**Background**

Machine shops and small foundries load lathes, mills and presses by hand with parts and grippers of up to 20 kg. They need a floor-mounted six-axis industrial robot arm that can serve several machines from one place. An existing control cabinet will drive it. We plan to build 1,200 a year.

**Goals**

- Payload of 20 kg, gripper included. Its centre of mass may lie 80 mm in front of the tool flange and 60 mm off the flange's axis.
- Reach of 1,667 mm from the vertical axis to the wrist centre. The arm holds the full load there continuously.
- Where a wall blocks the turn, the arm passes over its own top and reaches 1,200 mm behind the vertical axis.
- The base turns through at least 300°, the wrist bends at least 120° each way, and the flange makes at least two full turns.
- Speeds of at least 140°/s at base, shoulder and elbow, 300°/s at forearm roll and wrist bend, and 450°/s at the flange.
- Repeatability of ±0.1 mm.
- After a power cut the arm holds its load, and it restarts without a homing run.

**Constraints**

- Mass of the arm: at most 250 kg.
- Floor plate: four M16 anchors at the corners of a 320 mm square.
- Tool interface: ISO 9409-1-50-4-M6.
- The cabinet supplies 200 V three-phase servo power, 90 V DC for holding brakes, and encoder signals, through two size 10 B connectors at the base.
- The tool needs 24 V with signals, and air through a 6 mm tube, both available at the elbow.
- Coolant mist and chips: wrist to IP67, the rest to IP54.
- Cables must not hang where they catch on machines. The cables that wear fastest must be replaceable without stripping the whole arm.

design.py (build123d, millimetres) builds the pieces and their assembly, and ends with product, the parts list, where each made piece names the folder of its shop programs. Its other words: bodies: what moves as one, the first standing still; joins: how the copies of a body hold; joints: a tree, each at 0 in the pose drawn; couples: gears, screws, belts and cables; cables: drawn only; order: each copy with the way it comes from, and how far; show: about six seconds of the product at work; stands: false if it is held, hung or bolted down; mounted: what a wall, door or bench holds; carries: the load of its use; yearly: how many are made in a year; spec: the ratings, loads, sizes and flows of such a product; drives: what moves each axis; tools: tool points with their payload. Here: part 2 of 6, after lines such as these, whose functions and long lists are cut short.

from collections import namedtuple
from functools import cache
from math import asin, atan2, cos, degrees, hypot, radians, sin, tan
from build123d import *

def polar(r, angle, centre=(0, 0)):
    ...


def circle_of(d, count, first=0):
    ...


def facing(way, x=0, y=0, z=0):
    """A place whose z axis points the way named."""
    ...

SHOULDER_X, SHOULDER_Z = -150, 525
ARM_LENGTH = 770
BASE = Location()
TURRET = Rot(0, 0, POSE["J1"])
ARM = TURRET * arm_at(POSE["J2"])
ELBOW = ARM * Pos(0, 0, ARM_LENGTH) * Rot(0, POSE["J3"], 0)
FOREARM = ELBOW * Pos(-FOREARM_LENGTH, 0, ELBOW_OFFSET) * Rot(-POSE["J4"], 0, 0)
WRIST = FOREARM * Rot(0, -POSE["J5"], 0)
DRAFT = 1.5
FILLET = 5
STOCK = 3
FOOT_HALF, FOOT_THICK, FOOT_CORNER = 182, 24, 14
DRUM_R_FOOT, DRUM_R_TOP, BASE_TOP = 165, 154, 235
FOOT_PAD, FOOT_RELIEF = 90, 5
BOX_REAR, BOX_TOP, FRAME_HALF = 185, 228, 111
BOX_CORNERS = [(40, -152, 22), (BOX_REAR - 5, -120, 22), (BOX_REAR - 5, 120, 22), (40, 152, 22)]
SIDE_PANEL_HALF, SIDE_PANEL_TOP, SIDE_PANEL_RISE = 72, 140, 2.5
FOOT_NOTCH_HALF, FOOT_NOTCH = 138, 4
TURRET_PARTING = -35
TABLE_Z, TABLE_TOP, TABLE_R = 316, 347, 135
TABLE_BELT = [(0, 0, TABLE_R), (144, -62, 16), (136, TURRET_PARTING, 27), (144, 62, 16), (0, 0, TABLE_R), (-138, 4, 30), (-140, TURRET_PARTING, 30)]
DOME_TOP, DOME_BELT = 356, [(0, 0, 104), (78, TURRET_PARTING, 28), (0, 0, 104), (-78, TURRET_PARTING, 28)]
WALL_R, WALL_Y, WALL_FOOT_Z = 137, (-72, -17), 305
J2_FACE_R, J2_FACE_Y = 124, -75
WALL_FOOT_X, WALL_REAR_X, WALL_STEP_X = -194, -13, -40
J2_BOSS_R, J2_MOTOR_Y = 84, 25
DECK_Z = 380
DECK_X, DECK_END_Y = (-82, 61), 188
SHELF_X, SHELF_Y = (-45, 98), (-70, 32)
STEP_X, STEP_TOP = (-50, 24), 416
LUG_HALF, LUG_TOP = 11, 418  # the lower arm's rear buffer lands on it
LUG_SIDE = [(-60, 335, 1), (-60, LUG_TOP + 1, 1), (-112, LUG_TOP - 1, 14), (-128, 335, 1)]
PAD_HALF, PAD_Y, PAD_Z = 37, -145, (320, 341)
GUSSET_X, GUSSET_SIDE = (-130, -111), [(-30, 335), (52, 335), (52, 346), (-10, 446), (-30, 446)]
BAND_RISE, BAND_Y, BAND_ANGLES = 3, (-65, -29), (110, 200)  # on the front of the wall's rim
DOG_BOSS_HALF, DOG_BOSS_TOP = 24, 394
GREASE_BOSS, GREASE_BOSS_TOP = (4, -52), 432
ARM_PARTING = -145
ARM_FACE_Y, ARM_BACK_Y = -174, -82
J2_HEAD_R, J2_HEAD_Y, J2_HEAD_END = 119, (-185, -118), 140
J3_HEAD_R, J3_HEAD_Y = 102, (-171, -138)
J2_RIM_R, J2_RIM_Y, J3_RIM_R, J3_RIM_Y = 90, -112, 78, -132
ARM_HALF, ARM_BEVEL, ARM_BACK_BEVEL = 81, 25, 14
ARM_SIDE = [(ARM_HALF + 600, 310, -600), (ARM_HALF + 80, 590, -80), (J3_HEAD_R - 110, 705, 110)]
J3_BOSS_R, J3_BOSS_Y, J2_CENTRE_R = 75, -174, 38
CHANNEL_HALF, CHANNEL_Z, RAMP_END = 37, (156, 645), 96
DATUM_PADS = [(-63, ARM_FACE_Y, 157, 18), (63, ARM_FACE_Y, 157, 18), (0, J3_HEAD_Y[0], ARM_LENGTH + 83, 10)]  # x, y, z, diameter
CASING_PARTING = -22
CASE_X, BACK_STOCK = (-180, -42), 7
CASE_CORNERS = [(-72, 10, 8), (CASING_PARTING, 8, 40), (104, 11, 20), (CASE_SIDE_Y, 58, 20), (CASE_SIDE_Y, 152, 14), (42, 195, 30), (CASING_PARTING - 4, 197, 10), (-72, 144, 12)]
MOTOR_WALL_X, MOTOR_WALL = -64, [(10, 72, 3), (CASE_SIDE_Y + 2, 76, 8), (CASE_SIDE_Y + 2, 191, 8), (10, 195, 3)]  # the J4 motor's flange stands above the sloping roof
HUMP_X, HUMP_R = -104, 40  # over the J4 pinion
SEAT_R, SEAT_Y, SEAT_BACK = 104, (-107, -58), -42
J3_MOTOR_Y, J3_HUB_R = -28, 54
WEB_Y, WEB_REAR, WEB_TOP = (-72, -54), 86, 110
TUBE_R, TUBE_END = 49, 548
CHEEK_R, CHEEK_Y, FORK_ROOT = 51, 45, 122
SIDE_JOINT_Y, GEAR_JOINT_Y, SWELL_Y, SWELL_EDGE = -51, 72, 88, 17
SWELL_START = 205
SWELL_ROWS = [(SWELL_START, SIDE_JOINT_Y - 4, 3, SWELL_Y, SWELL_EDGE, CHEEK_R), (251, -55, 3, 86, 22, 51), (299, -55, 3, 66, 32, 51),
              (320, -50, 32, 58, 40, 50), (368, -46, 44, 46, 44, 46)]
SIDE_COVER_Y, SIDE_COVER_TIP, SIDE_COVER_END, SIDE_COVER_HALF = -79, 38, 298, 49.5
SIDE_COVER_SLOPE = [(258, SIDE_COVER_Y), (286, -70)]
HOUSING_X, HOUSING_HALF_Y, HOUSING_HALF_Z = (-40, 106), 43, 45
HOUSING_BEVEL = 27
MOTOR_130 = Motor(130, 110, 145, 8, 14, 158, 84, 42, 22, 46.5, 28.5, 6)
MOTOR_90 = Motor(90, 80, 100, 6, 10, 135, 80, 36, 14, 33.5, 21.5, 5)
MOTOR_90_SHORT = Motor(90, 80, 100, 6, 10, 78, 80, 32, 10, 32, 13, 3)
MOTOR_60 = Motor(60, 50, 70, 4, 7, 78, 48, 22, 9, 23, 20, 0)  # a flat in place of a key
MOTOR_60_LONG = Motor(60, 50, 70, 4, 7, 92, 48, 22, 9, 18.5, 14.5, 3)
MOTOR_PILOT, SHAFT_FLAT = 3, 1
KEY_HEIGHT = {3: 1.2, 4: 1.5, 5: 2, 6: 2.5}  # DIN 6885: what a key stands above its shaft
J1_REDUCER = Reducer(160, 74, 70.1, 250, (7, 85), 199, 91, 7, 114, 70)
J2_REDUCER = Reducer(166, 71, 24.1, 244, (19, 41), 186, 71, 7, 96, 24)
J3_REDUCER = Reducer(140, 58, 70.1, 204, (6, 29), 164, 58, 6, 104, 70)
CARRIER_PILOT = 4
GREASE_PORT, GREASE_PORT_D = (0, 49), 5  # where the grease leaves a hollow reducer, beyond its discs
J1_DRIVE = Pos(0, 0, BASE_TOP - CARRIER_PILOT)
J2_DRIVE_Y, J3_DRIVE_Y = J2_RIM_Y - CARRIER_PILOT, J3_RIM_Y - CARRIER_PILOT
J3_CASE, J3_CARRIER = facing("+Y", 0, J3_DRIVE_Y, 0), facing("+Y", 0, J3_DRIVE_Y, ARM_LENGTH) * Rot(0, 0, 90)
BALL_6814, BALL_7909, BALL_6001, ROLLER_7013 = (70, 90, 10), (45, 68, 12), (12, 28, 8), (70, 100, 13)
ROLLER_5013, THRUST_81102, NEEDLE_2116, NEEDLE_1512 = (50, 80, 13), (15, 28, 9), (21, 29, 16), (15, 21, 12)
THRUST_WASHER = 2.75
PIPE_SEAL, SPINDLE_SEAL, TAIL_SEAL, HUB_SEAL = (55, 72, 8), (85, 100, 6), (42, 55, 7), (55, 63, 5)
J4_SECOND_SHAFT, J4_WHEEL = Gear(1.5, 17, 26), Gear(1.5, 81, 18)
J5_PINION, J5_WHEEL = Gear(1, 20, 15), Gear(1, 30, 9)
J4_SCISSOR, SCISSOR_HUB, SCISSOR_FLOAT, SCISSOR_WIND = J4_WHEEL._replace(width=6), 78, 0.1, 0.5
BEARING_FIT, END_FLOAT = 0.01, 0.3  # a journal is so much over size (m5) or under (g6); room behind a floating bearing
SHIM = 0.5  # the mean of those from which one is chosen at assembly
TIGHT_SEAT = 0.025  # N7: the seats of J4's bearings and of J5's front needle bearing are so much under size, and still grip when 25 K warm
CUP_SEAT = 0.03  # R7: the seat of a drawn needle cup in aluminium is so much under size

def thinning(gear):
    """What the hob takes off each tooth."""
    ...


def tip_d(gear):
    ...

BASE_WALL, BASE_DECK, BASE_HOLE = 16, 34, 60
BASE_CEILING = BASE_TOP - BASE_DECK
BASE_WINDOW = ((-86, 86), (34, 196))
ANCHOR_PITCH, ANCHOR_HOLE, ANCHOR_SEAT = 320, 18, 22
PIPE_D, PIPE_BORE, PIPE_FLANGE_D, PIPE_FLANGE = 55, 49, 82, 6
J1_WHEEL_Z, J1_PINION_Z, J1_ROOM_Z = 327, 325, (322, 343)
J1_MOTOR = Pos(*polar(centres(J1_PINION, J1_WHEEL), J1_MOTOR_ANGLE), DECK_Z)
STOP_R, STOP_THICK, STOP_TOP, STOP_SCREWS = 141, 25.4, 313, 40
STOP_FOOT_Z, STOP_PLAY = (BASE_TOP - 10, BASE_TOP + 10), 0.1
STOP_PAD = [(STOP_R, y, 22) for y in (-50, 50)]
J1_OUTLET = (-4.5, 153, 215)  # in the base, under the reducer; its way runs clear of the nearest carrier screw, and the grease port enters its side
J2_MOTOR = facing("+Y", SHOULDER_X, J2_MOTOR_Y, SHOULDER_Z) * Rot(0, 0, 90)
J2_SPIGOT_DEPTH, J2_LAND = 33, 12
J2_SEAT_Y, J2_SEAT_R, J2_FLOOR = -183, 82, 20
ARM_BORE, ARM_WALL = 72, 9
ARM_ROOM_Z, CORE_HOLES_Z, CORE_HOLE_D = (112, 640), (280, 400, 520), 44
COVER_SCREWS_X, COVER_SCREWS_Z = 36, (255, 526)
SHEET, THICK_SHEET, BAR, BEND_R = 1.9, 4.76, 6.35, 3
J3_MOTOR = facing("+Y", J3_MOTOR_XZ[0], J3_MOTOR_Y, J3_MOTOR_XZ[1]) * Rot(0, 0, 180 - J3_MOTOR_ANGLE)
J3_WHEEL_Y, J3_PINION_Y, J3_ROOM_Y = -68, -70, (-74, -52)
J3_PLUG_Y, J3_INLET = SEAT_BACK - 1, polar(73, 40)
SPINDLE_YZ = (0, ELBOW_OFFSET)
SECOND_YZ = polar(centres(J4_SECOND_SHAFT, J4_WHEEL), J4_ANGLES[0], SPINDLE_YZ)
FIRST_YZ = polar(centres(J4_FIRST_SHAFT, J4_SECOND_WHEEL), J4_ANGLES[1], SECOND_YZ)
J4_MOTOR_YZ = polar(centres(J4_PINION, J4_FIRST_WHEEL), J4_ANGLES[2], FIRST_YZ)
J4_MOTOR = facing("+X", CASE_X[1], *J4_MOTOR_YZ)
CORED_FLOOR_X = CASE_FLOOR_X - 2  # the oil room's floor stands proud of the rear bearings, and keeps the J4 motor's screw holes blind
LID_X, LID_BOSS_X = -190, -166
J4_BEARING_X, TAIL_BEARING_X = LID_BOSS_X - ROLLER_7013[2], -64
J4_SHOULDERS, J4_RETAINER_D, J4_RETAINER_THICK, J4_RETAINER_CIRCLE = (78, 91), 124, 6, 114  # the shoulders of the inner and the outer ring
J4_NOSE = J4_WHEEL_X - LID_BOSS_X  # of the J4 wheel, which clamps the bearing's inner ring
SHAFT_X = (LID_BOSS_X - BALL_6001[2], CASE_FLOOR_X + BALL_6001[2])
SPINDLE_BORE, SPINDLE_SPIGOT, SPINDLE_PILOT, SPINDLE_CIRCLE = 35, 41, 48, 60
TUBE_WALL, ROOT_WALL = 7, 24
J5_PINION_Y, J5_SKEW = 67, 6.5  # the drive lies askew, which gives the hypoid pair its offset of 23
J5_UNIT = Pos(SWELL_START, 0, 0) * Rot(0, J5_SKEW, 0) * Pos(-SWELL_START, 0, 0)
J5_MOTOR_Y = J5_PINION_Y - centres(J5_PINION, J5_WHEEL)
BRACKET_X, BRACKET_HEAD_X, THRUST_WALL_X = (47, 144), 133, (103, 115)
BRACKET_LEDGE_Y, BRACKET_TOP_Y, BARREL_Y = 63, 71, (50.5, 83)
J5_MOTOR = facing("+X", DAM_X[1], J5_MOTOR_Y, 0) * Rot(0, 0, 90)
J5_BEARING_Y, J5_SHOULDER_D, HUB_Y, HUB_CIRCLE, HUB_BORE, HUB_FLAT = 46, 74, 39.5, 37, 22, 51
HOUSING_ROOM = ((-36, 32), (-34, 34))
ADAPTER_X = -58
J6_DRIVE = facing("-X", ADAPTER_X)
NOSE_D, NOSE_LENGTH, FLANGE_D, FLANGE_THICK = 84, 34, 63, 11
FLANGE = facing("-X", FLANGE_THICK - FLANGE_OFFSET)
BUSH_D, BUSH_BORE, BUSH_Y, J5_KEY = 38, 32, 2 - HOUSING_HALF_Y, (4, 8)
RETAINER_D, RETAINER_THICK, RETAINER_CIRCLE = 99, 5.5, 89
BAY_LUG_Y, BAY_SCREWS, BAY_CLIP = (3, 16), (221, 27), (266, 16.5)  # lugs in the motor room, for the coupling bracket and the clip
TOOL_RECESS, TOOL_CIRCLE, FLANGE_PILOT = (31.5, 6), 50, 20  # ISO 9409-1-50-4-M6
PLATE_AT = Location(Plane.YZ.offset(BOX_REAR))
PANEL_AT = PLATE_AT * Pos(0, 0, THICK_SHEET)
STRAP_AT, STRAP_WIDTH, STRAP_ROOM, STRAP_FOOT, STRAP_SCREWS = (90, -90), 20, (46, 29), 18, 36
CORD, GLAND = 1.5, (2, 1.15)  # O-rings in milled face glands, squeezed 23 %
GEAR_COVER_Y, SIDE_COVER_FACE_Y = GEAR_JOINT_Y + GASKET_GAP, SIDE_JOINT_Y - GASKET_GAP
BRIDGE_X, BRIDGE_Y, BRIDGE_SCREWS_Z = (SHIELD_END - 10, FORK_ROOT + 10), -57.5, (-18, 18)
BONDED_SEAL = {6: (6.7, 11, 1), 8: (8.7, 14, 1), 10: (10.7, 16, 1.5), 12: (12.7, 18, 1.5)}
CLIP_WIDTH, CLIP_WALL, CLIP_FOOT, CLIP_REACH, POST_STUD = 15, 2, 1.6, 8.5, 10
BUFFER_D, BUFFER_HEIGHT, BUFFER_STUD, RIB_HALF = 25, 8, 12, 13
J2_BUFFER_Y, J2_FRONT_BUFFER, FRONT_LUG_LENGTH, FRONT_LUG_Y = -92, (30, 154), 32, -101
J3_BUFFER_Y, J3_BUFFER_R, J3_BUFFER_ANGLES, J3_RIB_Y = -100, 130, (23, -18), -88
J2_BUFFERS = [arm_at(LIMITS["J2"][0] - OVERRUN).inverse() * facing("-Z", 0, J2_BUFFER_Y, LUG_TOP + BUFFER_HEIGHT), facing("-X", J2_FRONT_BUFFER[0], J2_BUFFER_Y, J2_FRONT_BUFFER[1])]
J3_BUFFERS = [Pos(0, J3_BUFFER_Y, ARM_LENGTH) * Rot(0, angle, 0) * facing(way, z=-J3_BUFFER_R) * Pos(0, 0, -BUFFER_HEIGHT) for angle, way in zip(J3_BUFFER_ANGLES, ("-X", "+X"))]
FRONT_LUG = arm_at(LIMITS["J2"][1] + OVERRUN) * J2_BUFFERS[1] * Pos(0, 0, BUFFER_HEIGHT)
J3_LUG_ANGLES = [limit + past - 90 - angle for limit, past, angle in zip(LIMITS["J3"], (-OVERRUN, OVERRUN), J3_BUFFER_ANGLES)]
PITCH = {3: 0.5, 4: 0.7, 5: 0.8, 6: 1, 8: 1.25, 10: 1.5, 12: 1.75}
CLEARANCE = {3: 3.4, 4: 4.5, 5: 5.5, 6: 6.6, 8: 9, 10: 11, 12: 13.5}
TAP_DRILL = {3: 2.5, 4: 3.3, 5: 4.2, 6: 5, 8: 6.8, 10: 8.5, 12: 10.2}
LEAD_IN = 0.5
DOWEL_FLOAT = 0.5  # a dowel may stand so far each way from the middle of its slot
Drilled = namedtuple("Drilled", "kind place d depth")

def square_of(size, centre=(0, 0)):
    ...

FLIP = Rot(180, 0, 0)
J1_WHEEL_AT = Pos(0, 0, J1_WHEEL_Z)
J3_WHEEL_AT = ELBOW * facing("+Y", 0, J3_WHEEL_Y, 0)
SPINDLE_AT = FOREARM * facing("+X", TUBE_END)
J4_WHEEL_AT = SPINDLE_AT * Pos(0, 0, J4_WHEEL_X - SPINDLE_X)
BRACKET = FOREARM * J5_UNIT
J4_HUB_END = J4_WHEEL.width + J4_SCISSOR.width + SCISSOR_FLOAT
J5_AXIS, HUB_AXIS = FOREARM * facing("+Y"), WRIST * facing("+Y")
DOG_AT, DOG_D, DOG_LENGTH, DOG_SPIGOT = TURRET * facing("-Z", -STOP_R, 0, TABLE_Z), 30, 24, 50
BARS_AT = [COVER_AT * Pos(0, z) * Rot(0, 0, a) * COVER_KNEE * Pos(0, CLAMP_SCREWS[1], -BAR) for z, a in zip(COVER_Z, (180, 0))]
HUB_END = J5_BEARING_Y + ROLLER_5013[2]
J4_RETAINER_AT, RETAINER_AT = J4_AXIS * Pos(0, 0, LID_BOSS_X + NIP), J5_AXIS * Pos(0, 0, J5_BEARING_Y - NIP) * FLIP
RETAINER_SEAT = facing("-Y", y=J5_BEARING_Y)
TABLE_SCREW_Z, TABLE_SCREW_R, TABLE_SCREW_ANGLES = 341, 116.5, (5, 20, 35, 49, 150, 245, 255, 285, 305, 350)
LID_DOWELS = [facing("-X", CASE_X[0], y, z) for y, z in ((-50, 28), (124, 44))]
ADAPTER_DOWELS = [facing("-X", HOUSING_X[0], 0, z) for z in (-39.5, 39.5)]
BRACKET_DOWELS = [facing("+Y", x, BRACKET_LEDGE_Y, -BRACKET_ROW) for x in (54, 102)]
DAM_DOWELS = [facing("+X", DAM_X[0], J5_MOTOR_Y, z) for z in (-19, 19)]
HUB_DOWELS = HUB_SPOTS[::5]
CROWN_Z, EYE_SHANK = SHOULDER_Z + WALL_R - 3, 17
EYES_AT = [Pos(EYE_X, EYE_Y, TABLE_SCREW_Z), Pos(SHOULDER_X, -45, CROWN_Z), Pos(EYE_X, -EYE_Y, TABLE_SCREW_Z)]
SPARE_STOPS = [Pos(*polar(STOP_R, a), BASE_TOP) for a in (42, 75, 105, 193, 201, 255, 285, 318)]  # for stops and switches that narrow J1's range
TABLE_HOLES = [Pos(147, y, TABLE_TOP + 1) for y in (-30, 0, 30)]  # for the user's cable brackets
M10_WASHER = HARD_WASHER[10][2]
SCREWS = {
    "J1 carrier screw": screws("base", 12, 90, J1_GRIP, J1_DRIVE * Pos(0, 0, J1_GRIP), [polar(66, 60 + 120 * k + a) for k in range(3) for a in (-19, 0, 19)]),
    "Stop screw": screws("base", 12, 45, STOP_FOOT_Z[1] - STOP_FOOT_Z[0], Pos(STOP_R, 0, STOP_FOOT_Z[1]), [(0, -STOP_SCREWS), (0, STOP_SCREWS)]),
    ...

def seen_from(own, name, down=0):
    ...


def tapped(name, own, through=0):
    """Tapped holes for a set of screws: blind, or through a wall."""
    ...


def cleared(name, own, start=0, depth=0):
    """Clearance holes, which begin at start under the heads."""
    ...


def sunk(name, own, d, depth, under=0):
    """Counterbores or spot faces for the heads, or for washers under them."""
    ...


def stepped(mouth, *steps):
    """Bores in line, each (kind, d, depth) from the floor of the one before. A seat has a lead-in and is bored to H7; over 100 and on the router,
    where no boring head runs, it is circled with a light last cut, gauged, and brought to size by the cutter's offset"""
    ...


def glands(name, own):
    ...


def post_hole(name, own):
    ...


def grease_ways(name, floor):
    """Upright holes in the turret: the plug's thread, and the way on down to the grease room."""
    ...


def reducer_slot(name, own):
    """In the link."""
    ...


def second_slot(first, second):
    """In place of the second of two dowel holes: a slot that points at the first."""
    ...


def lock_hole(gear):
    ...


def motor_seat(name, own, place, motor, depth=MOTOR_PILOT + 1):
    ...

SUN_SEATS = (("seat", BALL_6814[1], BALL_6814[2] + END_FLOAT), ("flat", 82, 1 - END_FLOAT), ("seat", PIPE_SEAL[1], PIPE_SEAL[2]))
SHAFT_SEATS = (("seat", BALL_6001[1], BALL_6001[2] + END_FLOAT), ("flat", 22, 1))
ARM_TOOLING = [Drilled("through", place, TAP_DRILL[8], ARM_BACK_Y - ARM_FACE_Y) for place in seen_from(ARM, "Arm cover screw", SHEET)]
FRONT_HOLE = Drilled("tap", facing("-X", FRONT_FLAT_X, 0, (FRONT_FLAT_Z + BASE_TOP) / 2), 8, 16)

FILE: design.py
J1_OUTLET_WAY = [*sunk("J1 outlet plug", BASE, 20, 3, BONDED_SEAL[12][2]), Drilled("blind", J1_DRIVE * Pos(*GREASE_PORT), GREASE_PORT_D, J1_DRIVE.position.Z - J1_OUTLET[2]),
                 Drilled("blind", facing("+Y", *J1_OUTLET), TAP_DRILL[12], J1_OUTLET[1] - GREASE_PORT[1] + 3), *tapped("J1 outlet plug", BASE)]
OIL_PORTS = sunk("Oil plug", ELBOW, 22, 2.5, BONDED_SEAL[10][2]) + tapped("Oil plug", ELBOW, 10)
TABLE_SPOT_FACES = sunk("Turret screw", TURRET, 19, 18, M10_WASHER)[:len(TABLE_SCREW_ANGLES)]
TUCKED_SPOT_FACES = sunk("Turret screw", TURRET, 19, DECK_Z - TABLE_SCREW_Z, M10_WASHER)[len(TABLE_SCREW_ANGLES):]
DOWEL_PAIRS = {"Gear case lid": [Drilled("ream through", at * FLIP, 6, CASE_X[0] - LID_X) for at in LID_DOWELS],
               "J5 bracket": [Drilled("ream through", at * Pos(0, 0, SCREWS["Bracket screw"].grip), 5, SCREWS["Bracket screw"].grip) for at in BRACKET_DOWELS],
               "J5 motor plate": [Drilled("ream through", at * Pos(0, 0, 5), 4, 5) for at in DAM_DOWELS],
               "J6 adapter": [Drilled("ream", at * FLIP, 4, 6.2) for at in ADAPTER_DOWELS]}
# A pilot or a first dowel centres each of these pieces, and a dowel in a slot clocks it; a slot lies along its place's x
SLOTS = {"Base": [reducer_slot("J1 carrier", BASE)], "Turret": [reducer_slot("J1 case", TURRET)], "Lower arm": [reducer_slot("J2 carrier", ARM), reducer_slot("J3 carrier", ARM)],
         **{name: [second_slot(*pair)] for name, pair in DOWEL_PAIRS.items()}}
HOLES = {
    "Base": [*[hole for x, y in square_of((ANCHOR_PITCH, ANCHOR_PITCH)) for hole in stepped(Pos(x, y, ANCHOR_SEAT + 4), ("flat", 34, 4), ("through", ANCHOR_HOLE, ANCHOR_SEAT))],
             *stepped(Pos(0, 0, BASE_TOP), ("seat", J1_REDUCER.carrier_d, CARRIER_PILOT), ("seat", PIPE_FLANGE_D, PIPE_FLANGE)),
             *tapped("J1 carrier screw", BASE, BASE_DECK - CARRIER_PILOT), *tapped("Stop screw", BASE, STOP_FOOT_Z[0] - BASE_WINDOW[1][1]), *glands("J1 carrier O-ring", BASE),
             *[Drilled("tap", at, 8, 16) for at in SPARE_STOPS], FRONT_HOLE, *J1_OUTLET_WAY,
             *tapped("Rear plate screw", BASE), *tapped("Panel foot screw", BASE), *tapped("Base earth screw", BASE), post_hole("Base", BASE)],
    "Turret": [*stepped(facing("-Z", z=TABLE_Z), ("seat", J1_REDUCER.spigot_d, J1_ROOM_Z[1] - TABLE_Z), *SUN_SEATS),
               *[Drilled("through", place * FLIP, CLEARANCE[10], SCREWS["Turret screw"].grip) for place in seen_from(TURRET, "Turret screw", SCREWS["Turret screw"].grip)],
               *TABLE_SPOT_FACES, *TUCKED_SPOT_FACES, Drilled("seat", TURRET.inverse() * DOG_AT, DOG_D, DOG_SPIGOT), *tapped("Dog screw", TURRET),
               Drilled("blind", post_hole("J1", TURRET).place * Pos(0, 0, -BAR), CLEARANCE[6], 5), post_hole("J2", TURRET),
               *motor_seat("J1 motor screw", TURRET, J1_MOTOR, MOTOR_130), *motor_seat("J2 motor screw", TURRET, J2_MOTOR, MOTOR_130, J2_LAND),
               Drilled("seat", facing("-Y", SHOULDER_X, J2_FACE_Y, SHOULDER_Z), J2_REDUCER.spigot_d, J2_SPIGOT_DEPTH), *tapped("J2 case screw", TURRET),
               *tapped("Tray screw", TURRET), *sunk("J1 grease plug", TURRET, 19, 4, BONDED_SEAL[10][2]),
               *grease_ways("J1 grease plug", J1_ROOM_Z[1]), *grease_ways("J2 inlet plug", SHOULDER_Z + MOTOR_130.pilot / 2),
               *[hole for at in (EYES_AT[0], EYES_AT[2]) for hole in stepped(at * Pos(0, 0, 8), ("flat", 27, 8), ("tap through", 10, TABLE_SCREW_Z - TABLE_Z))],
               Drilled("tap", EYES_AT[1], 10, EYE_SHANK + 3), *[Drilled("tap", at, 6, 12) for at in TABLE_HOLES]],
    "Lower arm": [Drilled("seat", facing("+Y", y=J2_RIM_Y), J2_REDUCER.carrier_d, CARRIER_PILOT),
                  *stepped(facing("+Y", 0, J3_RIM_Y, ARM_LENGTH), ("seat", J3_REDUCER.carrier_d, CARRIER_PILOT), ("seat", PIPE_FLANGE_D, PIPE_FLANGE), ("flat", ARM_BORE, 38)),
                  *cleared("Shoulder screw", ARM, BAR), *cleared("Elbow screw", ARM),
                  *tapped("J3 outlet plug", ARM), Drilled("through", J3_CARRIER * Pos(*GREASE_PORT), GREASE_PORT_D, J3_DRIVE_Y - J3_BOSS_Y), *glands("J3 port O-ring", ARM),
                  *[Drilled("tap", at, 8, BUFFER_STUD + 2 * PITCH[8]) for at in J2_BUFFERS + J3_BUFFERS],
                  *tapped("J2 grease plug", ARM, J2_FLOOR - BAR), *tapped("Arm cover screw", ARM), *ARM_TOOLING, *tapped("Arm earth screw", ARM, ARM_WALL + 1), *glands("J2 carrier O-ring", ARM),
                  *[Drilled("seat", facing("+Y", 0, ARM_BACK_Y, z), CORE_HOLE_D, ARM_WALL + 3) for z in CORE_HOLES_Z]],
    "Elbow casing": [*stepped(facing("-Y", y=SEAT_Y[0]), ("seat", J3_REDUCER.spigot_d, J3_ROOM_Y[1] - SEAT_Y[0]), *SUN_SEATS, ("flat", 58, 6)),
                     *tapped("J3 case screw", ELBOW), *motor_seat("J3 motor screw", ELBOW, J3_MOTOR, MOTOR_90), Drilled("flat", J3_MOTOR, 44, J3_MOTOR_Y - J3_ROOM_Y[0]),
                     *motor_seat("J4 motor screw", ELBOW, J4_MOTOR, MOTOR_90_SHORT), Drilled("flat", J4_MOTOR, 28, CASE_X[1] - CORED_FLOOR_X + 2),
                     *stepped(facing("-X", TAIL_BEARING_X, *SPINDLE_YZ), ("seat", BALL_7909[1] - TIGHT_SEAT, BALL_7909[2] + SHIM), ("flat", 60, 1)),
                     Drilled("seat", facing("+X", CASE_X[1], *SPINDLE_YZ), TAIL_SEAL[1], 10),
                     *[hole for yz in (FIRST_YZ, SECOND_YZ) for hole in stepped(facing("-X", CORED_FLOOR_X, *yz), ("seat", BALL_6001[1], SHAFT_X[1] + END_FLOAT - CORED_FLOOR_X), SHAFT_SEATS[1])],
                     *tapped("Lid screw", ELBOW), *[Drilled("ream", at, 6, 10) for at in LID_DOWELS], *tapped("Elbow hood screw", ELBOW), post_hole("Elbow", ELBOW),
                     Drilled("flat", post_hole("J3", ELBOW).place * Pos(0, 0, 3), 14, 3), post_hole("J3", ELBOW),
                     *sunk("J3 grease plug", ELBOW, 16, 2, BONDED_SEAL[8][2]), *tapped("J3 grease plug", ELBOW, J3_PLUG_Y - J3_ROOM_Y[1]),
                     *OIL_PORTS, *tapped("Lock pin plug", ELBOW, CASE_X[1] - CORED_FLOOR_X)],
    "Gear case lid": [*stepped(facing("+X", LID_BOSS_X, *SPINDLE_YZ), ("seat", ROLLER_7013[1] - TIGHT_SEAT, ROLLER_7013[2]), ("flat", J4_SHOULDERS[1], J4_BEARING_X - LID_X)),
                      Drilled("seat", facing("-X", LID_X, *SPINDLE_YZ), SPINDLE_SEAL[1], SPINDLE_SEAL[2]),
                      *[hole for yz in (FIRST_YZ, SECOND_YZ) for hole in stepped(facing("+X", LID_BOSS_X, *yz), *SHAFT_SEATS)],
                      *cleared("Lid screw", ELBOW), *sunk("Lid screw", ELBOW, 11, 6), *cleared("J4 retainer screw", ELBOW), *sunk("J4 retainer screw", ELBOW, 9, 5.5),
                      DOWEL_PAIRS["Gear case lid"][0]],
    "Forearm": [*stepped(facing("+X", TUBE_END), ("seat", SPINDLE_SPIGOT, 5), ("flat", SPINDLE_BORE, ROOT_WALL - 4)), *tapped("Spindle screw", FOREARM),
                Drilled("flat", facing("+Y", y=GEAR_JOINT_Y), J5_SHOULDER_D, GEAR_JOINT_Y - CHEEK_Y + STOCK), Drilled("seat", RETAINER_SEAT, *ROLLER_5013[1:]),
                *sunk("J5 grease plug", FOREARM, 12, 2, BONDED_SEAL[6][2]), *tapped("J5 grease plug", FOREARM, 12), *tapped("Bay screw", FOREARM, BAY_LUG_Y[1] - BAY_LUG_Y[0]),
                post_hole("Forearm", FOREARM)._replace(kind="tap through", depth=BAY_LUG_Y[1] - BAY_LUG_Y[0]),
                *glands("Spindle inner O-ring", FOREARM), *glands("Spindle outer O-ring", FOREARM), *tapped("Retainer screw", FOREARM), *[Drilled("ream to floor", J5_UNIT * at, 5, 9) for at in BRACKET_DOWELS],
                *tapped("Bracket screw", FOREARM), *tapped("Gear cover screw", FOREARM), *tapped("Side cover screw", FOREARM)],
    "Gear cover": cleared("Gear cover screw", FOREARM),

    "Side cover": [*cleared("Side cover screw", FOREARM), *tapped("Shield screw", FOREARM, SIDE_COVER_FACE_Y - BRIDGE_Y)[:len(BRIDGE_SCREWS_Z)],
                   *tapped("Shield screw", FOREARM)[len(BRIDGE_SCREWS_Z):], *sunk("Wrist clip screw", FOREARM, 20, 2, CLIP_FOOT), *tapped("Wrist clip screw", FOREARM)],
    "Wrist housing": [*tapped("Hub screw", WRIST, HUB_Y - HOUSING_ROOM[0][1]),
                      *[Drilled("ream through", facing("+Y", y=HUB_Y) * Pos(u, v), 5, HUB_Y - HOUSING_ROOM[0][1]) for u, v in HUB_DOWELS], *glands("Hub O-ring", WRIST),
                      *stepped(facing("-Y", y=-HOUSING_HALF_Y), ("flat", 48, 2), ("seat", BUSH_D, 6)),
                      *tapped("Adapter screw", WRIST), *[Drilled("ream", at, 4, 6) for at in ADAPTER_DOWELS]],
    "J5 motor plate": [*stepped(J5_MOTOR, ("seat", MOTOR_60_LONG.pilot, MOTOR_PILOT + 0.3), ("flat", tip_d(J5_PINION) + 2, 5.2)), *cleared("J5 motor screw", BRACKET, MOTOR_60_LONG.flange),
                       *glands("J5 motor O-ring", BRACKET), DOWEL_PAIRS["J5 motor plate"][0]],
    "J5 bracket": [*stepped(facing("-X", BRACKET_X[0], J5_PINION_Y), ("seat", NEEDLE_2116[1] - TIGHT_SEAT, NEEDLE_2116[2]), ("flat", THRUST_81102[1], THRUST_WALL_X[0] - BRACKET_X[0] - NEEDLE_2116[2]),
                            ("seat", NEEDLE_1512[1] - CUP_SEAT, NEEDLE_1512[2] + 1)),
                   *stepped(facing("+X", BRACKET_X[1], J5_PINION_Y), ("flat", tip_d(J5_WHEEL) + 1.5, 10.5), ("flat", NEEDLE_2116[1], BRACKET_X[1] - 10.5 - THRUST_WALL_X[1] - THRUST_WASHER),
                            ("flat", THRUST_81102[1], THRUST_WASHER)),
                   Drilled("flat", facing("+X", BRACKET_X[1], J5_MOTOR_Y), tip_d(J5_PINION) + 2, 16), *cleared("Bracket screw", BRACKET), *tapped("Needle keeper screw", BRACKET),
                   *[hole._replace(kind="tap through") if hole.place.position.Y < J5_MOTOR_Y else hole for hole in tapped("J5 motor screw", BRACKET)],
                   *[Drilled("ream", at, 4, 6) for at in DAM_DOWELS], *[Drilled("through", facing("+Y", x, BARREL_Y[1]), 10, 5) for x in (72, 86)],  # the last let the grease in
                   DOWEL_PAIRS["J5 bracket"][0]],
    "J6 adapter": [Drilled("seat", J6_DRIVE, MOTOR_60.pilot, HOUSING_X[0] - ADAPTER_X + 0.5), *tapped("Nose screw", WRIST), *tapped("J6 motor screw", WRIST), *glands("Adapter O-ring", WRIST),
                   *cleared("Adapter screw", WRIST), *sunk("Adapter screw", WRIST, 9.5, 7), DOWEL_PAIRS["J6 adapter"][0]],
    "Tool flange": [*cleared("Flange screw", WRIST * FLANGE), *sunk("Flange screw", WRIST * FLANGE, 7.5, 5),
                    *[Drilled("tap through", Pos(u, v, FLANGE_THICK), 6, FLANGE_THICK) for u, v in circle_of(TOOL_CIRCLE, 4, 45)],
                    Drilled("ream through", Pos(TOOL_CIRCLE / 2, 0, FLANGE_THICK), 6, FLANGE_THICK)],
    "J1 wheel": [*cleared("J1 wheel screw", J1_WHEEL_AT), *sunk("J1 wheel screw", J1_WHEEL_AT, 9.5, 5.5)],
    "J3 wheel": [*cleared("J3 wheel screw", J3_WHEEL_AT), *sunk("J3 wheel screw", J3_WHEEL_AT, 9.5, 5.5)],
    "J4 wheel": [*cleared("Spindle screw", J4_WHEEL_AT, SHEET, J4_HUB_END + J4_NOSE), lock_hole(J4_WHEEL)],
    "J4 scissor wheel": [lock_hole(J4_SCISSOR)],
    "J4 spindle": cleared("Spindle screw", SPINDLE_AT, SHEET + J4_HUB_END + J4_NOSE),
    "J4 retainer": tapped("J4 retainer screw", J4_RETAINER_AT, J4_RETAINER_THICK),
    "J5 hub": [*cleared("Hub screw", HUB_AXIS, 18), *[Drilled("ream through", Pos(u, v, HUB_END), 5, HUB_END - HUB_Y) for u, v in HUB_DOWELS]],
    "J5 retainer": [*cleared("Retainer screw", RETAINER_AT), *sunk("Retainer screw", RETAINER_AT, 7.5, 3)],
    "J1 stop": cleared("Stop screw", BASE),
    "Stop dog": cleared("Dog screw", DOG_AT),
    "Rear plate": tapped("Panel screw", PLATE_AT, THICK_SHEET),
    "Connector panel": [*tapped("Inlet screw", PANEL_AT, THICK_SHEET), *tapped("Battery case screw", PANEL_AT, THICK_SHEET), *cleared("Panel screw", PANEL_AT)],
    "Cable tray": [hole for name in ("Strap screw", "Turret hood screw") for hole in tapped(name, TURRET * Pos(0, 0, DECK_Z), BAR)]
                  + [post_hole("J1", TURRET * Pos(0, 0, DECK_Z))._replace(kind="tap through", depth=BAR), Drilled("tap through", Pos(39, STRAP_AT[1], BAR), 4, BAR)],
    "Tie bar": tapped("Tie bar screw", BARS_AT[0], BAR)[:2],
}


def zero_hole(way, *at):
    return Drilled("ream to floor", facing(way, *at) * Pos(0, 0, 1), 4, 6)


# Mastering: at an axis' zero a pin drops through the turret's index pad into the base, and a two-pin gauge enters a pair of holes across each other joint
J1_PIN_Y, J4_ZERO_X, J5_ZERO_X = -139, 12, 70
ZERO_HOLES = {
    "Base": [Drilled("ream", Pos(0, J1_PIN_Y, BASE_TOP), 6, 10)],
    "Turret": [Drilled("ream through", Pos(0, J1_PIN_Y, PAD_Z[1]), 6, PAD_Z[1] - PAD_Z[0]), zero_hole("-X", SHOULDER_X - WALL_R - BAND_RISE, -60, SHOULDER_Z)],
    "Lower arm": [zero_hole("-X", -J2_HEAD_R, -135, 0), zero_hole("+X", J3_HEAD_R, -148, ARM_LENGTH)],
    "Elbow casing": [zero_hole("+X", SEAT_R - 1, -78, 0), zero_hole("+Z", CASE_X[0] + J4_ZERO_X, 0, 196)],
    "Forearm": [zero_hole("+Z", TUBE_END - J4_ZERO_X, 0, TUBE_R), zero_hole("+Z", J5_ZERO_X, 54, CHEEK_R - 1.5)],
    "Wrist housing": [zero_hole("+Z", J5_ZERO_X, 32, HOUSING_HALF_Z - 2.5)],
    "J6 adapter": [zero_hole("-Y", (ADAPTER_X + HOUSING_X[0]) / 2, -HOUSING_HALF_Y, 0)],
    "Tool flange": [zero_hole("-Y", 0, -FLANGE_D / 2, 6.5)],
}


# ================================================================ sketch and feature helpers
BOTTOM = (Align.CENTER, Align.CENTER, Align.MIN)
TOP = (Align.CENTER, Align.CENTER, Align.MAX)


def at_x(x):
    """Sketch plane (y, z) that looks along +x."""
    return Plane.YZ.offset(x)


def at_y(y):
    """Sketch plane (x, z) that looks along -y."""
    return Plane.XZ.offset(-y)


def at_z(z):
    return Plane.XY.offset(z)


def belt(circles, inset=0):
    """The face inside a belt laid round circles."""
    circles = [(Vector(u, v), r - inset) for u, v, r in circles]
    runs = []
    for (a, ra), (b, rb) in zip(circles, circles[1:] + circles[:1]):
        heading = atan2((b - a).Y, (b - a).X) - asin((rb - ra) / (b - a).length)
        along, out = Vector(cos(heading), sin(heading)), Vector(sin(heading), -cos(heading))
        runs.append((a + out * ra, b + out * rb, along))
    edges = []
    for (start, end, along), following in zip(runs, runs[1:] + runs[:1]):
        edges += [Edge.make_line(start, end), Edge.make_tangent_arc(end, along, following[0])]
    return Face(Wire(edges))


def rounded(corners, inset=0):
    """A polygon with rounded corners, which keep their radii when it is inset."""
    if sum(a[0] * b[1] - a[1] * b[0] for a, b in zip(corners, corners[1:] + corners[:1])) < 0:
        corners = corners[::-1]
    circles = []
    for before, (u, v, r), after in zip(corners[-1:] + corners, corners, corners[1:] + corners[:1]):
        here = Vector(u, v)
        a, b = (here - Vector(*before[:2])).normalized(), (Vector(*after[:2]) - here).normalized()
        r = r if a.cross(b).Z > 0 else -r
        centre = here + Vector(-a.Y - b.Y, a.X + b.X) * ((r + inset) / (1 + a.dot(b)))
        circles.append((centre.X, centre.Y, r))
    return belt(circles)


def oblong(u, v, r):
    """Corners of the rectangle that spans u and v."""
    return [(u[0], v[0], r), (u[1], v[0], r), (u[1], v[1], r), (u[0], v[1], r)]


def both(half):
    return -half, half


def flat(points):
    return Face(Wire.make_polygon([Vector(*p) for p in points]))


def rib_between(ends, proud=0, half=RIB_HALF, r=3):
    """Corners (x, z) of a rib from one place to another, which look away from each other."""
    points = [(end * Pos(u, 0, proud)).position for end in ends for u in both(half)]
    middle = sum(points, Vector()) / 4
    return [(p.X, p.Z, r) for p in sorted(points, key=lambda p: atan2(p.Z - middle.Z, p.X - middle.X))]


def askew(x, z):
    """Where the J5 drive's cross plane at x passes the forearm's z."""
    return SWELL_START + (x - SWELL_START) / cos(radians(J5_SKEW)) + z * tan(radians(J5_SKEW)), z


def lean(depth):
    """What the draft takes off over a depth."""
    return abs(depth) * tan(radians(DRAFT))


def tiers(plane, shape, outline, levels, mode=Mode.ADD):
    """Lofts an outline through (level, inset) pairs."""
    return loft([plane(level) * shape(outline, inset) for level, inset in levels], ruled=True, mode=mode)


def drafted(plane, shape, outline, parting, *ends, mode=Mode.ADD):
    """Draws an outline from the parting to one end or two, with draft."""
    return tiers(plane, shape, outline, [(e, lean(e - parting)) for e in sorted((parting, *ends))], mode)


def prism(plane, face, span, mode=Mode.ADD):
    """Extrudes a face between two levels."""
    way = plane(span[1]).origin - plane(span[0]).origin
    return extrude(plane(span[0]) * face, amount=way.length, dir=way.normalized(), mode=mode)


def block(x, y, z, mode=Mode.ADD):
    with Locations((sum(x) / 2, sum(y) / 2, sum(z) / 2)):
        return Box(abs(x[1] - x[0]), abs(y[1] - y[0]), abs(z[1] - z[0]), mode=mode)


def spun(profile):
    """The solid of a (diameter, z) profile."""
    return Solid.revolve(Plane.XZ * flat([(d / 2, z) for d, z in profile]), 360, Axis.Z)


def turned(profile, *places, mode=Mode.ADD):
    """Revolves a (diameter, z) profile at each place."""
    with Locations(*(places or [Location()])):
        add(spun(profile), mode=mode)


def level_edges(part, axis, level):
    """The edges that lie flat at a level."""
    k = "XYZ".index(axis)
    return [e for e in part.edges() if all(abs(tuple(e @ t)[k] - level) < 0.01 for t in (0, 0.3, 0.7, 1))]


def blend(casting, *points):
    """Fillets the inside corners that run through these points."""
    for point in points:
        fillet(casting.edges().sort_by_distance(point)[0], FILLET)


def ring(bore, d, z0, z1, edge=0):
    """The profile of a ring or rod, with its outer edges broken."""
    outside = [(d - 2 * edge, z0), (d, z0 + edge), (d, z1 - edge), (d - 2 * edge, z1)] if edge else [(d, z0), (d, z1)]
    return [(bore, z0), *outside, (bore, z1)]


def bored(d, z0, z1):
    """The inside of a profile, from its top down: a bore with a lead-in at each end."""
    return [(d + 2 * LEAD_IN, z1), (d, z1 - LEAD_IN), (d, z0 + LEAD_IN), (d + 2 * LEAD_IN, z0)]


def drilled_depth(hole):
    """How deep the drill's full diameter goes under a blind thread or reamed hole."""
    return hole.depth + (2 * PITCH[hole.d] if hole.kind == "tap" else 1 if hole.kind == "ream" else 0)


def hole_profile(hole):
    d, depth = hole.d, hole.depth
    if hole.kind == "gland":
        return ring(d + CORD - GLAND[0], d + CORD + GLAND[0], -depth, 0)
    mouth = [(0, 0), (d + 2 * LEAD_IN, 0), (d, -LEAD_IN)] if hole.kind == "seat" else [(0, 0), (d, 0)]
    if hole.kind == "blind":
        return [*mouth, (d, -depth), (0, -depth - 0.3 * d)]
    if hole.kind not in ("tap", "ream", "ream to floor"):
        return [*mouth, (d, -depth), (0, -depth)]
    pilot, end = TAP_DRILL[d] if hole.kind == "tap" else d - 0.2, drilled_depth(hole)
    return [*mouth, (d, -depth), (pilot, -depth), (pilot, -end), (0, -end - pilot / 2 * tan(radians(20)))]


def drill(holes):
    add([hole.place * spun(hole_profile(hole)) for hole in holes], mode=Mode.SUBTRACT)


def cut_slots(name):
    for slot in SLOTS[name]:
        extrude(slot.place * belt([(u, 0, slot.d / 2) for u in both(DOWEL_FLOAT)]), amount=-slot.depth, mode=Mode.SUBTRACT)


def threads_of(holes):
    return [{"male": False, "d": h.d, "pitch": PITCH[h.d], "from": h.place.position, "to": (h.place * Pos(0, 0, -h.depth)).position}
            for h in holes if h.kind.startswith("tap")]


def tooth_gaps(gear):
    """The gaps of a 20 degree involute spur gear that has a tooth on +x."""
    pitch_r = gear.module * gear.teeth / 2
    base, root, tip = pitch_r * cos(radians(20)), pitch_r - 1.25 * gear.module, pitch_r + 1.05 * gear.module

    def involute(r):
        roll = max((r / base) ** 2 - 1, 0) ** 0.5
        return degrees(roll - atan2(roll, 1))

    def flank(r):
        return 90 / gear.teeth + degrees(thinning(gear) / 2 / pitch_r) + involute(r) - involute(pitch_r)

    start = max(base, root)
    radii = [start + (tip - start) * (k / 5) ** 1.5 for k in range(6)]
    pitch, edges = 360 / gear.teeth, []
    for k in range(gear.teeth):
        at = lambda r, side: Vector(polar(r, (k + 0.5) * pitch + side * flank(r)))
        for side in (-1, 1):
            edges.append(Edge.make_spline([at(r, side) for r in radii]))
            if root < base:
                edges.append(Edge.make_line(at(root, side), at(base, side)))
        edges += [Edge.make_line(at(root, -1), at(root, 1)), Edge.make_line(at(tip, 1), at(tip, -1).rotate(Axis.Z, pitch))]
    return Face(Wire.make_circle(tip + 1), [Wire(edges)])


def cut_teeth(gear, z=0):
    extrude(Pos(0, 0, z) * tooth_gaps(gear), amount=gear.width, dir=(0, 0, 1), clean=False, mode=Mode.SUBTRACT)


def keyway_depth(bore, key):
    return bore / 2 + KEY_HEIGHT[key] + 0.2


def cut_keyway(bore, key, span):
    block((0, keyway_depth(bore, key)), both(key / 2), span, Mode.SUBTRACT)


# Sheet metal. A panel has rounded corners (a disc: its diameter), holes (u, v, d), windows, and flanges (from, to, angle, panel).
# A flange lies left of its edge; in it u runs along the edge from its middle, and v away from the bend.
Panel = namedtuple("Panel", "corners holes windows flanges", defaults=((), (), ()))


def panel_face(panel):
    with BuildSketch() as sketch:
        for corners, mode in ((panel.corners, Mode.ADD), *((window, Mode.SUBTRACT) for window in panel.windows)):
            if not isinstance(corners, list):
                Circle(corners / 2, mode=mode)
                continue
            with BuildSketch(mode=mode) as outline:
                Polygon([c[:2] for c in corners], align=None)
                for u, v, r in corners:
                    if r:
                        fillet(outline.vertices().sort_by_distance((u, v, 0))[0], r)
        for u, v, d in panel.holes:
            with Locations((u, v)):
                Circle(d / 2, mode=Mode.SUBTRACT)
    return sketch.face()


def edge_place(start, end):
    return Pos((start[0] + end[0]) / 2, (start[1] + end[1]) / 2) * Rot(0, 0, degrees(atan2(end[1] - start[1], end[0] - start[0])))


def fold(panel, thickness, place=Location()):
    """Adds a panel, and bends its flanges from it."""
    extrude(place * panel_face(panel), amount=thickness, dir=Plane(place).z_dir)
    for start, end, angle, flange in panel.flanges:
        edge, half = place * edge_place(start, end), hypot(end[0] - start[0], end[1] - start[1]) / 2
        centre = thickness + BEND_R if angle > 0 else -BEND_R
        section = edge * (Plane.XZ * flat([(-half, 0), (half, 0), (half, thickness), (-half, thickness)]))
        revolve(section, Axis((edge * Pos(0, 0, centre)).position, Plane(edge).x_dir * angle), abs(angle))
        fold(flange, thickness, edge * Pos(0, 0, centre) * Rot(angle, 0, 0) * Pos(0, 0, -centre))


def setback(angle):
    """From a bend's outer corner to where its radius begins."""
    return (SHEET + BEND_R) * tan(radians(angle / 2))


def spots_of(name, own):
    """A set of screws as holes in a flat panel."""
    return [(place.position.X, place.position.Y, CLEARANCE[SCREWS[name].d]) for place in seen_from(own, name)]


# ================================================================ the links' skins, with stock on the faces that are machined
@cache
def base_skin():
    with BuildPart() as base:
        with Locations((0, 0, FOOT_THICK)):
            Cone(DRUM_R_FOOT, DRUM_R_TOP, BASE_TOP + STOCK - FOOT_THICK, align=BOTTOM)
        with BuildPart() as box:
            drafted(at_z, rounded, BOX_CORNERS, FOOT_THICK, BOX_TOP)
            fillet(level_edges(box.part, "Z", BOX_TOP), 18)
        drafted(at_z, belt, STOP_PAD, BASE_CEILING, BASE_TOP + STOCK)
        # raised panel on each side
        with BuildPart():
            with Locations((0, 0, FOOT_THICK)):
                Cone(DRUM_R_FOOT + SIDE_PANEL_RISE, DRUM_R_TOP + SIDE_PANEL_RISE, BASE_TOP + STOCK - FOOT_THICK, align=BOTTOM)
            drafted(at_z, rounded, oblong(both(SIDE_PANEL_HALF), both(FOOT_HALF), 3), FOOT_THICK, SIDE_PANEL_TOP, mode=Mode.INTERSECT)
        # foot, whose corners stand out as datum edges, on four pads
        edge = FOOT_HALF - FOOT_NOTCH
        side = [(edge, FOOT_NOTCH_HALF - 8, 5), (FOOT_HALF, FOOT_NOTCH_HALF, 5)]
        corner = [*side, (FOOT_HALF, FOOT_HALF, FOOT_CORNER), *[(v, u, r) for u, v, r in side[::-1]]]
        half = corner + [(-v, u, r) for u, v, r in corner]
        with BuildPart() as foot:
            drafted(at_z, rounded, half + [(-u, -v, r) for u, v, r in half], FOOT_RELIEF, FOOT_THICK)
            fillet(level_edges(foot.part, "Z", FOOT_THICK), 2)
        pad = drafted(at_z, rounded, [(edge, FOOT_PAD, 5), *corner, (FOOT_PAD, edge, 5), (FOOT_PAD, FOOT_PAD, FOOT_CORNER)], FOOT_RELIEF, -STOCK, mode=Mode.PRIVATE)
        with PolarLocations(0, 4):
            add(pad)
        # cove between drum and foot
        with BuildSketch(Plane.XZ):
            with BuildLine():
                wall, toe = (DRUM_R_FOOT - 1, FOOT_THICK + 12), (DRUM_R_FOOT + 10, FOOT_THICK - 0.3)
                Polyline(wall, (0, wall[1]), (0, toe[1]), toe)
                RadiusArc(toe, wall, 13)
            make_face()
        revolve(axis=Axis.Z)
        # frame for the rear plate
        drafted(at_z, rounded, oblong((140, BOX_REAR + 15), both(FRAME_HALF), 3), FOOT_RELIEF, BOX_TOP - 4)
        split(bisect_by=at_x(BOX_REAR + STOCK), keep=Keep.BOTTOM)
        blend(base, *[(BOX_REAR - 9, y, BOX_TOP / 2) for y in both(FRAME_HALF - 3)])
    return base.part


def lump(x, z, r, *ends):
    """A block of the turret, drawn from the parting and rounded at its ends."""
    with BuildPart() as part:
        drafted(at_y, rounded, oblong(x, z, r), TURRET_PARTING, *ends)
        fillet([edge for end in ends for edge in level_edges(part.part, "Y", end)], FILLET)
    return part.part


@cache
def turret_skin():
    floor = TABLE_Z - 8
    with BuildPart() as turret:
        # table and the dome over the J1 gears, ridged at the parting for draft
        for outline, low, top in ((TABLE_BELT, floor, TABLE_TOP + 1), (DOME_BELT, TABLE_Z, DOME_TOP)):
            with BuildPart() as layer:
                prism(at_z, belt(outline), (low - 1, top + 1))
                drafted(at_y, rounded, oblong(both(250), (low, top), 3), TURRET_PARTING, -150, 150, mode=Mode.INTERSECT)
                rim = [e for e in layer.edges() if e.bounding_box().min.Z > top - 6 and e not in level_edges(layer.part, "Y", TURRET_PARTING)]
                fillet(rim, 4)
        # shoulder wall; its far half stands back from the cable pipe
        with BuildPart() as wall:
            outline = [(SHOULDER_X, SHOULDER_Z, WALL_R), (WALL_FOOT_X + 12, WALL_FOOT_Z + 14, 14), (WALL_REAR_X - 14, floor + 20, 14)]
            drafted(at_y, belt, outline, TURRET_PARTING, *WALL_Y)
            fillet(level_edges(wall.part, "Y", WALL_Y[1]), 10)
            fillet(level_edges(wall.part, "Y", WALL_Y[0]), FILLET)
            relief = oblong((WALL_STEP_X, 60), (TABLE_TOP, 700), 8)
            tiers(at_y, rounded, relief, [(TURRET_PARTING, 0), (0, -2)], Mode.SUBTRACT)
        with BuildPart():
            band = [(2 * (WALL_R + BAND_RISE - lean(y - TURRET_PARTING)), y) for y in (BAND_Y[0], TURRET_PARTING, BAND_Y[1])]
            turned([(0, BAND_Y[0]), *band, (0, BAND_Y[1])], facing("+Y", SHOULDER_X, 0, SHOULDER_Z))
            sector = [(SHOULDER_X, SHOULDER_Z, 1), *[(*polar(2 * WALL_R, a, (SHOULDER_X, SHOULDER_Z)), 1) for a in BAND_ANGLES]]
            drafted(at_y, rounded, sector, TURRET_PARTING, *WALL_Y, mode=Mode.INTERSECT)
        with Locations(facing("-Y", SHOULDER_X, WALL_Y[0], SHOULDER_Z)):
            Cone(J2_FACE_R + 4, J2_FACE_R - 2, WALL_Y[0] - J2_FACE_Y + STOCK, align=BOTTOM)
        with Locations(facing("+Y", SHOULDER_X, WALL_Y[1], SHOULDER_Z)):
            Cone(J2_BOSS_R + 10, J2_BOSS_R, J2_MOTOR_Y - WALL_Y[1] + STOCK, align=BOTTOM)
        # deck for the J1 motor, shelf for the cable clamp, step and grease boss beside the wall
        add(lump((DECK_X[0] - 3, DECK_X[1] + 3), (floor - 1, DECK_Z + 9), 8, DECK_END_Y))
        add(lump(SHELF_X, (TABLE_Z + 10, DECK_Z + 6), 8, *SHELF_Y))
        add(lump(STEP_X, (TABLE_Z + 14, STEP_TOP), 12, WALL_Y[0] - 10))
        add(lump((GREASE_BOSS[0] - 26, GREASE_BOSS[0] + 15), (DECK_Z, GREASE_BOSS_TOP + 2), 7, WALL_Y[0] + 3))
        # stop lug and index pad
        with BuildPart():
            prism(at_x, rounded(LUG_SIDE), both(20))
            drafted(at_y, rounded, oblong(both(LUG_HALF + 2), (300, 450), 3), TURRET_PARTING, -150, mode=Mode.INTERSECT)
        drafted(at_y, rounded, oblong(both(PAD_HALF + 1), PAD_Z, 3), -100, PAD_Y)
        # lug for J2's forward buffer, and boss over J1's dog
        drafted(at_y, rounded, rib_between([FRONT_LUG, FRONT_LUG * Pos(0, 0, FRONT_LUG_LENGTH)]), WALL_Y[0] + FILLET, FRONT_LUG_Y)
        add(lump((-STOP_R - DOG_BOSS_HALF, DOG_BOSS_HALF - STOP_R), (TABLE_Z + 10, DOG_BOSS_TOP), 8, DOG_BOSS_HALF))
        # gusset behind the wall
        with BuildPart():
            prism(at_x, flat(GUSSET_SIDE), (GUSSET_X[0] - 5, GUSSET_X[1] + 5))
            drafted(at_y, rounded, oblong(GUSSET_X, (300, 480), 3), TURRET_PARTING, 90, mode=Mode.INTERSECT)
        # roots of the motor boss, the dome and the deck
        blend(turret, (SHOULDER_X - J2_BOSS_R - 10, WALL_Y[1], SHOULDER_Z + 1), *[(*polar(DOME_BELT[0][2], a), TABLE_TOP - 1) for a in (29, 247, 293)], (DECK_X[0] - 2, 20, DOME_TOP - 1))
    return turret.part


ARM_BELT = [(0, 0, J2_HEAD_R), *ARM_SIDE, (0, ARM_LENGTH, J3_HEAD_R), *[(-u, v, r) for u, v, r in ARM_SIDE[::-1]]]
CHANNEL_SIDE = [(CHANNEL_HALF, CHANNEL_Z[0], 10),
                *[(CHANNEL_HALF - deep, z + dz, 8) for z in COVER_SCREWS_Z for deep, dz in ((0, -24), (12, -10), (12, 10), (0, 24))],
                (CHANNEL_HALF, CHANNEL_Z[1], 16)]
CHANNEL_CORNERS = CHANNEL_SIDE + [(-u, v, r) for u, v, r in CHANNEL_SIDE[::-1]]


@cache
def arm_skin():
    with BuildPart() as arm:
        tiers(at_y, belt, ARM_BELT, [(J2_HEAD_Y[0], ARM_BEVEL), (ARM_PARTING - 7, 0.4), (ARM_PARTING, 0),
                                     (ARM_BACK_Y - ARM_BACK_BEVEL, 1.5), (ARM_BACK_Y, ARM_BACK_BEVEL)])
        for level in (ARM_PARTING - 7, ARM_BACK_Y - ARM_BACK_BEVEL, ARM_BACK_Y):
            fillet(level_edges(arm.part, "Y", level), 2 * FILLET)
        # the outer face steps down from the shoulder head
        face = [(-200, J2_HEAD_END - 14, 1), (ARM_FACE_Y, J2_HEAD_END + 6, 8), (ARM_FACE_Y, 650, 40), (J3_HEAD_Y[0], 680, 40), (J3_HEAD_Y[0], 900, 1), (-200, 900, 1)]
        prism(at_x, rounded(face), both(130), Mode.SUBTRACT)
        fillet([e for e in arm.edges() - arm.edges().filter_by(Axis.X) if e.bounding_box().max.Y < J3_HEAD_Y[0] + 1], FILLET)
        # the back falls to both heads, clear of the reducers
        for head_y, z_out, z_foot, z_top in ((J2_HEAD_Y[1], -140, 130, 290), (J3_HEAD_Y[1], 900, 655, 520)):
            prism(at_x, rounded([(head_y, z_out, 1), (head_y, z_foot, 60), (-60, z_top, 1), (-60, z_out, 1)]), both(130), Mode.SUBTRACT)
        with Locations(facing("-Y", 0, J3_HEAD_Y[0] + 1, ARM_LENGTH)):
            Cone(J3_BOSS_R + 3, J3_BOSS_R, J3_HEAD_Y[0] + 1 - J3_BOSS_Y + STOCK, align=BOTTOM)
        for z, r, foot, top in ((0, J2_RIM_R, J2_HEAD_Y[1], J2_RIM_Y), (ARM_LENGTH, J3_RIM_R, J3_HEAD_Y[1], J3_RIM_Y)):
            with Locations(facing("+Y", 0, foot, z)):
                Cone(r + 3, r, top - foot + STOCK, align=BOTTOM)
        for x, y, z, d in DATUM_PADS:
            turned([(0, -4), (d + 2, -4), (d, 1), (d - 1, 1.5), (0, 1.5)], facing("-Y", x, y, z))
        # ribs for the buffers
        for ends, foot, top in ((J2_BUFFERS, J2_HEAD_Y[1], ARM_BACK_Y), (J3_BUFFERS, J3_HEAD_Y[1] - 2, J3_RIB_Y)):
            drafted(at_y, rounded, rib_between(ends, 2), foot, top)
        # cable channel, with a boss at each cover screw and a ramp at the shoulder
        tiers(at_y, rounded, CHANNEL_CORNERS, [(ARM_PARTING, 1.5), (J2_HEAD_Y[0] - 1, 0)], Mode.SUBTRACT)
        ramp = [at_y(y) * rounded(oblong(both(half), (z, CHANNEL_Z[0] + 30), 8)) for y, half, z in ((ARM_PARTING - 6, 24, CHANNEL_Z[0] + 4), (J2_HEAD_Y[0] - 1, 27, RAMP_END))]
        loft(ramp, ruled=True, mode=Mode.SUBTRACT)
    return arm.part

@cache
def casing_skin():
    with BuildPart() as casing:
        prism(at_x, rounded(CASE_CORNERS), (CASE_X[0] - STOCK, 0))
        with BuildPart():
            prism(at_x, rounded(MOTOR_WALL), (MOTOR_WALL_X, 0))
            drafted(at_y, rounded, oblong((MOTOR_WALL_X, 50), (-50, 250), 3), CASING_PARTING, 170, mode=Mode.INTERSECT)
        with BuildPart() as hump:
            y, z = J4_MOTOR_YZ
            prism(at_x, belt([(y, z, HUMP_R), (0, z + 3, HUMP_R)]), (HUMP_X, 0))
            drafted(at_y, rounded, oblong((HUMP_X, 50), (-50, 250), 3), -50, 170, mode=Mode.INTERSECT)
            fillet(hump.faces().sort_by(Axis.X)[0].edges(), 2 * FILLET)
        drafted(at_y, rounded, oblong((-250, CASE_X[1] + BACK_STOCK), (-50, 250), 3), CASING_PARTING, -80, 170, mode=Mode.INTERSECT)
        seat = [(0, SEAT_Y[0] - STOCK), (2 * SEAT_R - 3, SEAT_Y[0] - STOCK), (2 * SEAT_R, SEAT_Y[1]), (2 * SEAT_R - 28, SEAT_BACK),
                (2 * J3_HUB_R + 10, SEAT_BACK), (2 * J3_HUB_R, J3_MOTOR_Y - 1), (0, J3_MOTOR_Y - 1)]
        turned(seat, facing("+Y"))
        # pad for the J3 motor
        pad = oblong(both(MOTOR_90.square / 2 + 3), both(MOTOR_90.square / 2 + 3), 14)
        tiers(lambda z: Plane(J3_MOTOR).offset(z), rounded, pad, [(STOCK, 0), (-24, 1), (-56, 18)])
        # web that carries the cable hood
        web = [(CASE_X[1] - 20, 30, 3), (WEB_REAR - 2, 30, 3), (WEB_REAR + STOCK, WEB_TOP, 3), (CASE_X[1] - 20, WEB_TOP, 3)]
        drafted(at_y, rounded, web, WEB_Y[1], WEB_Y[0])
        # the reducer seat's roots on the case and the web, the hub's on the seat, and the hump's on the roof
        blend(casing, (-22, WEB_Y[0], SEAT_R - 3), (J3_HUB_R + 3, SEAT_BACK, 16), (32, WEB_Y[1], SEAT_R - 9), (MOTOR_WALL_X - 10, *polar(HUMP_R, 25, J4_MOTOR_YZ)))
        # lug for J3's buffers
        lug = [(*polar(r, a), 3) for a, way in zip(J3_LUG_ANGLES, (1, -1)) for r in (SEAT_R - 8, J3_BUFFER_R + RIB_HALF)[::way]]
        drafted(at_y, rounded, lug, SEAT_Y[1] - 4, SEAT_Y[0] + 1)
    return casing.part


def swell_section(x, y0, r0, y1, r1, half, wall=0):
    side = [(y0, half - lean(y0), max(r0 - wall, 3)), (0, half, 30), (y1, half - lean(y1), max(r1 - wall, 3))]
    return at_x(x) * rounded([(y, -z, r) for y, z, r in side] + side[::-1], wall)


@cache
def forearm_skin():
    """Tube, swelling and gear cheek; the gear cover is cut from it too."""
    with BuildPart() as forearm:
        loft([swell_section(*row) for row in SWELL_ROWS], ruled=True)
        nose = swell_section(0, *SWELL_ROWS[0][1:])
        extrude(nose, amount=SWELL_START, dir=(1, 0, 0))
        revolve(nose.split(Plane.XY, keep=Keep.BOTTOM), axis=Axis.Y, revolution_arc=180)
        with Locations(facing("+X", SWELL_ROWS[2][0] - 10)):
            Cylinder(TUBE_R, TUBE_END + STOCK - SWELL_ROWS[2][0] + 10, align=BOTTOM)
        gap = [(-80, -80, 1), (FORK_ROOT, -80, 1), (FORK_ROOT, CHEEK_Y, 3), (-80, CHEEK_Y, 1)]
        prism(at_z, rounded(gap), both(60), Mode.SUBTRACT)
        turned(ring(0, RETAINER_D - 1, 0, STOCK), RETAINER_SEAT)
    return forearm.part


SIDE_COVER_SIDE = [(78, -SIDE_COVER_TIP - 42, -40), (124, 30 - SIDE_COVER_HALF, 30), (SIDE_COVER_END - 12, 12 - SIDE_COVER_HALF, 12)]
SIDE_COVER_BELT = [(0, 0, SIDE_COVER_TIP), *SIDE_COVER_SIDE, *[(u, -v, r) for u, v, r in SIDE_COVER_SIDE[::-1]]]


@cache
def side_cover_skin():
    with BuildPart() as cover:
        drafted(at_y, belt, SIDE_COVER_BELT, SIDE_JOINT_Y + STOCK, SIDE_COVER_Y)
        fillet(level_edges(cover.part, "Y", SIDE_COVER_Y), 8)
        (x0, y0), (x1, y1) = SIDE_COVER_SLOPE
        prism(at_z, flat([(2 * x0 - x1, 2 * y0 - y1), (x1, y1), (330, y1), (330, 2 * y0 - y1)]), both(60), Mode.SUBTRACT)
    return cover.part


@cache
def housing_skin():
    with BuildPart() as housing:
        section = oblong(both(HOUSING_HALF_Y), both(HOUSING_HALF_Z), FILLET)
        tiers(at_x, rounded, section, [(HOUSING_X[0] - STOCK, 0), (HOUSING_X[1], 3)])
        for side in (1, -1):
            corner = HOUSING_HALF_Z - 3
            bevel = [(HOUSING_X[1] - HOUSING_BEVEL - 5, side * (corner + 5)), (HOUSING_X[1] + 5, side * (corner - HOUSING_BEVEL - 5)), (HOUSING_X[1] + 5, side * (corner + 5))]
            prism(at_y, flat(bevel), both(50), Mode.SUBTRACT)
    return housing.part


# ================================================================ castings
@cache
def base_room():
    """What the cores leave open: the drum's inside, the cable hole and the rear window."""
    ceiling, r = BASE_CEILING, DRUM_R_FOOT - BASE_WALL
    with BuildPart() as room:
        turned([(0, -40), (2 * r - 6, -40), (2 * r, FOOT_RELIEF), (2 * (DRUM_R_TOP - BASE_WALL), ceiling), (0, ceiling)])
        fillet(level_edges(room.part, "Z", ceiling), 20)
        turned([(0, 0), (BASE_HOLE + 14, 0), (BASE_HOLE - 2, BASE_TOP + 30), (0, BASE_TOP + 30)])
        prism(at_x, rounded(oblong(*BASE_WINDOW, 10)), (60, BOX_REAR + 12))
    return room.part
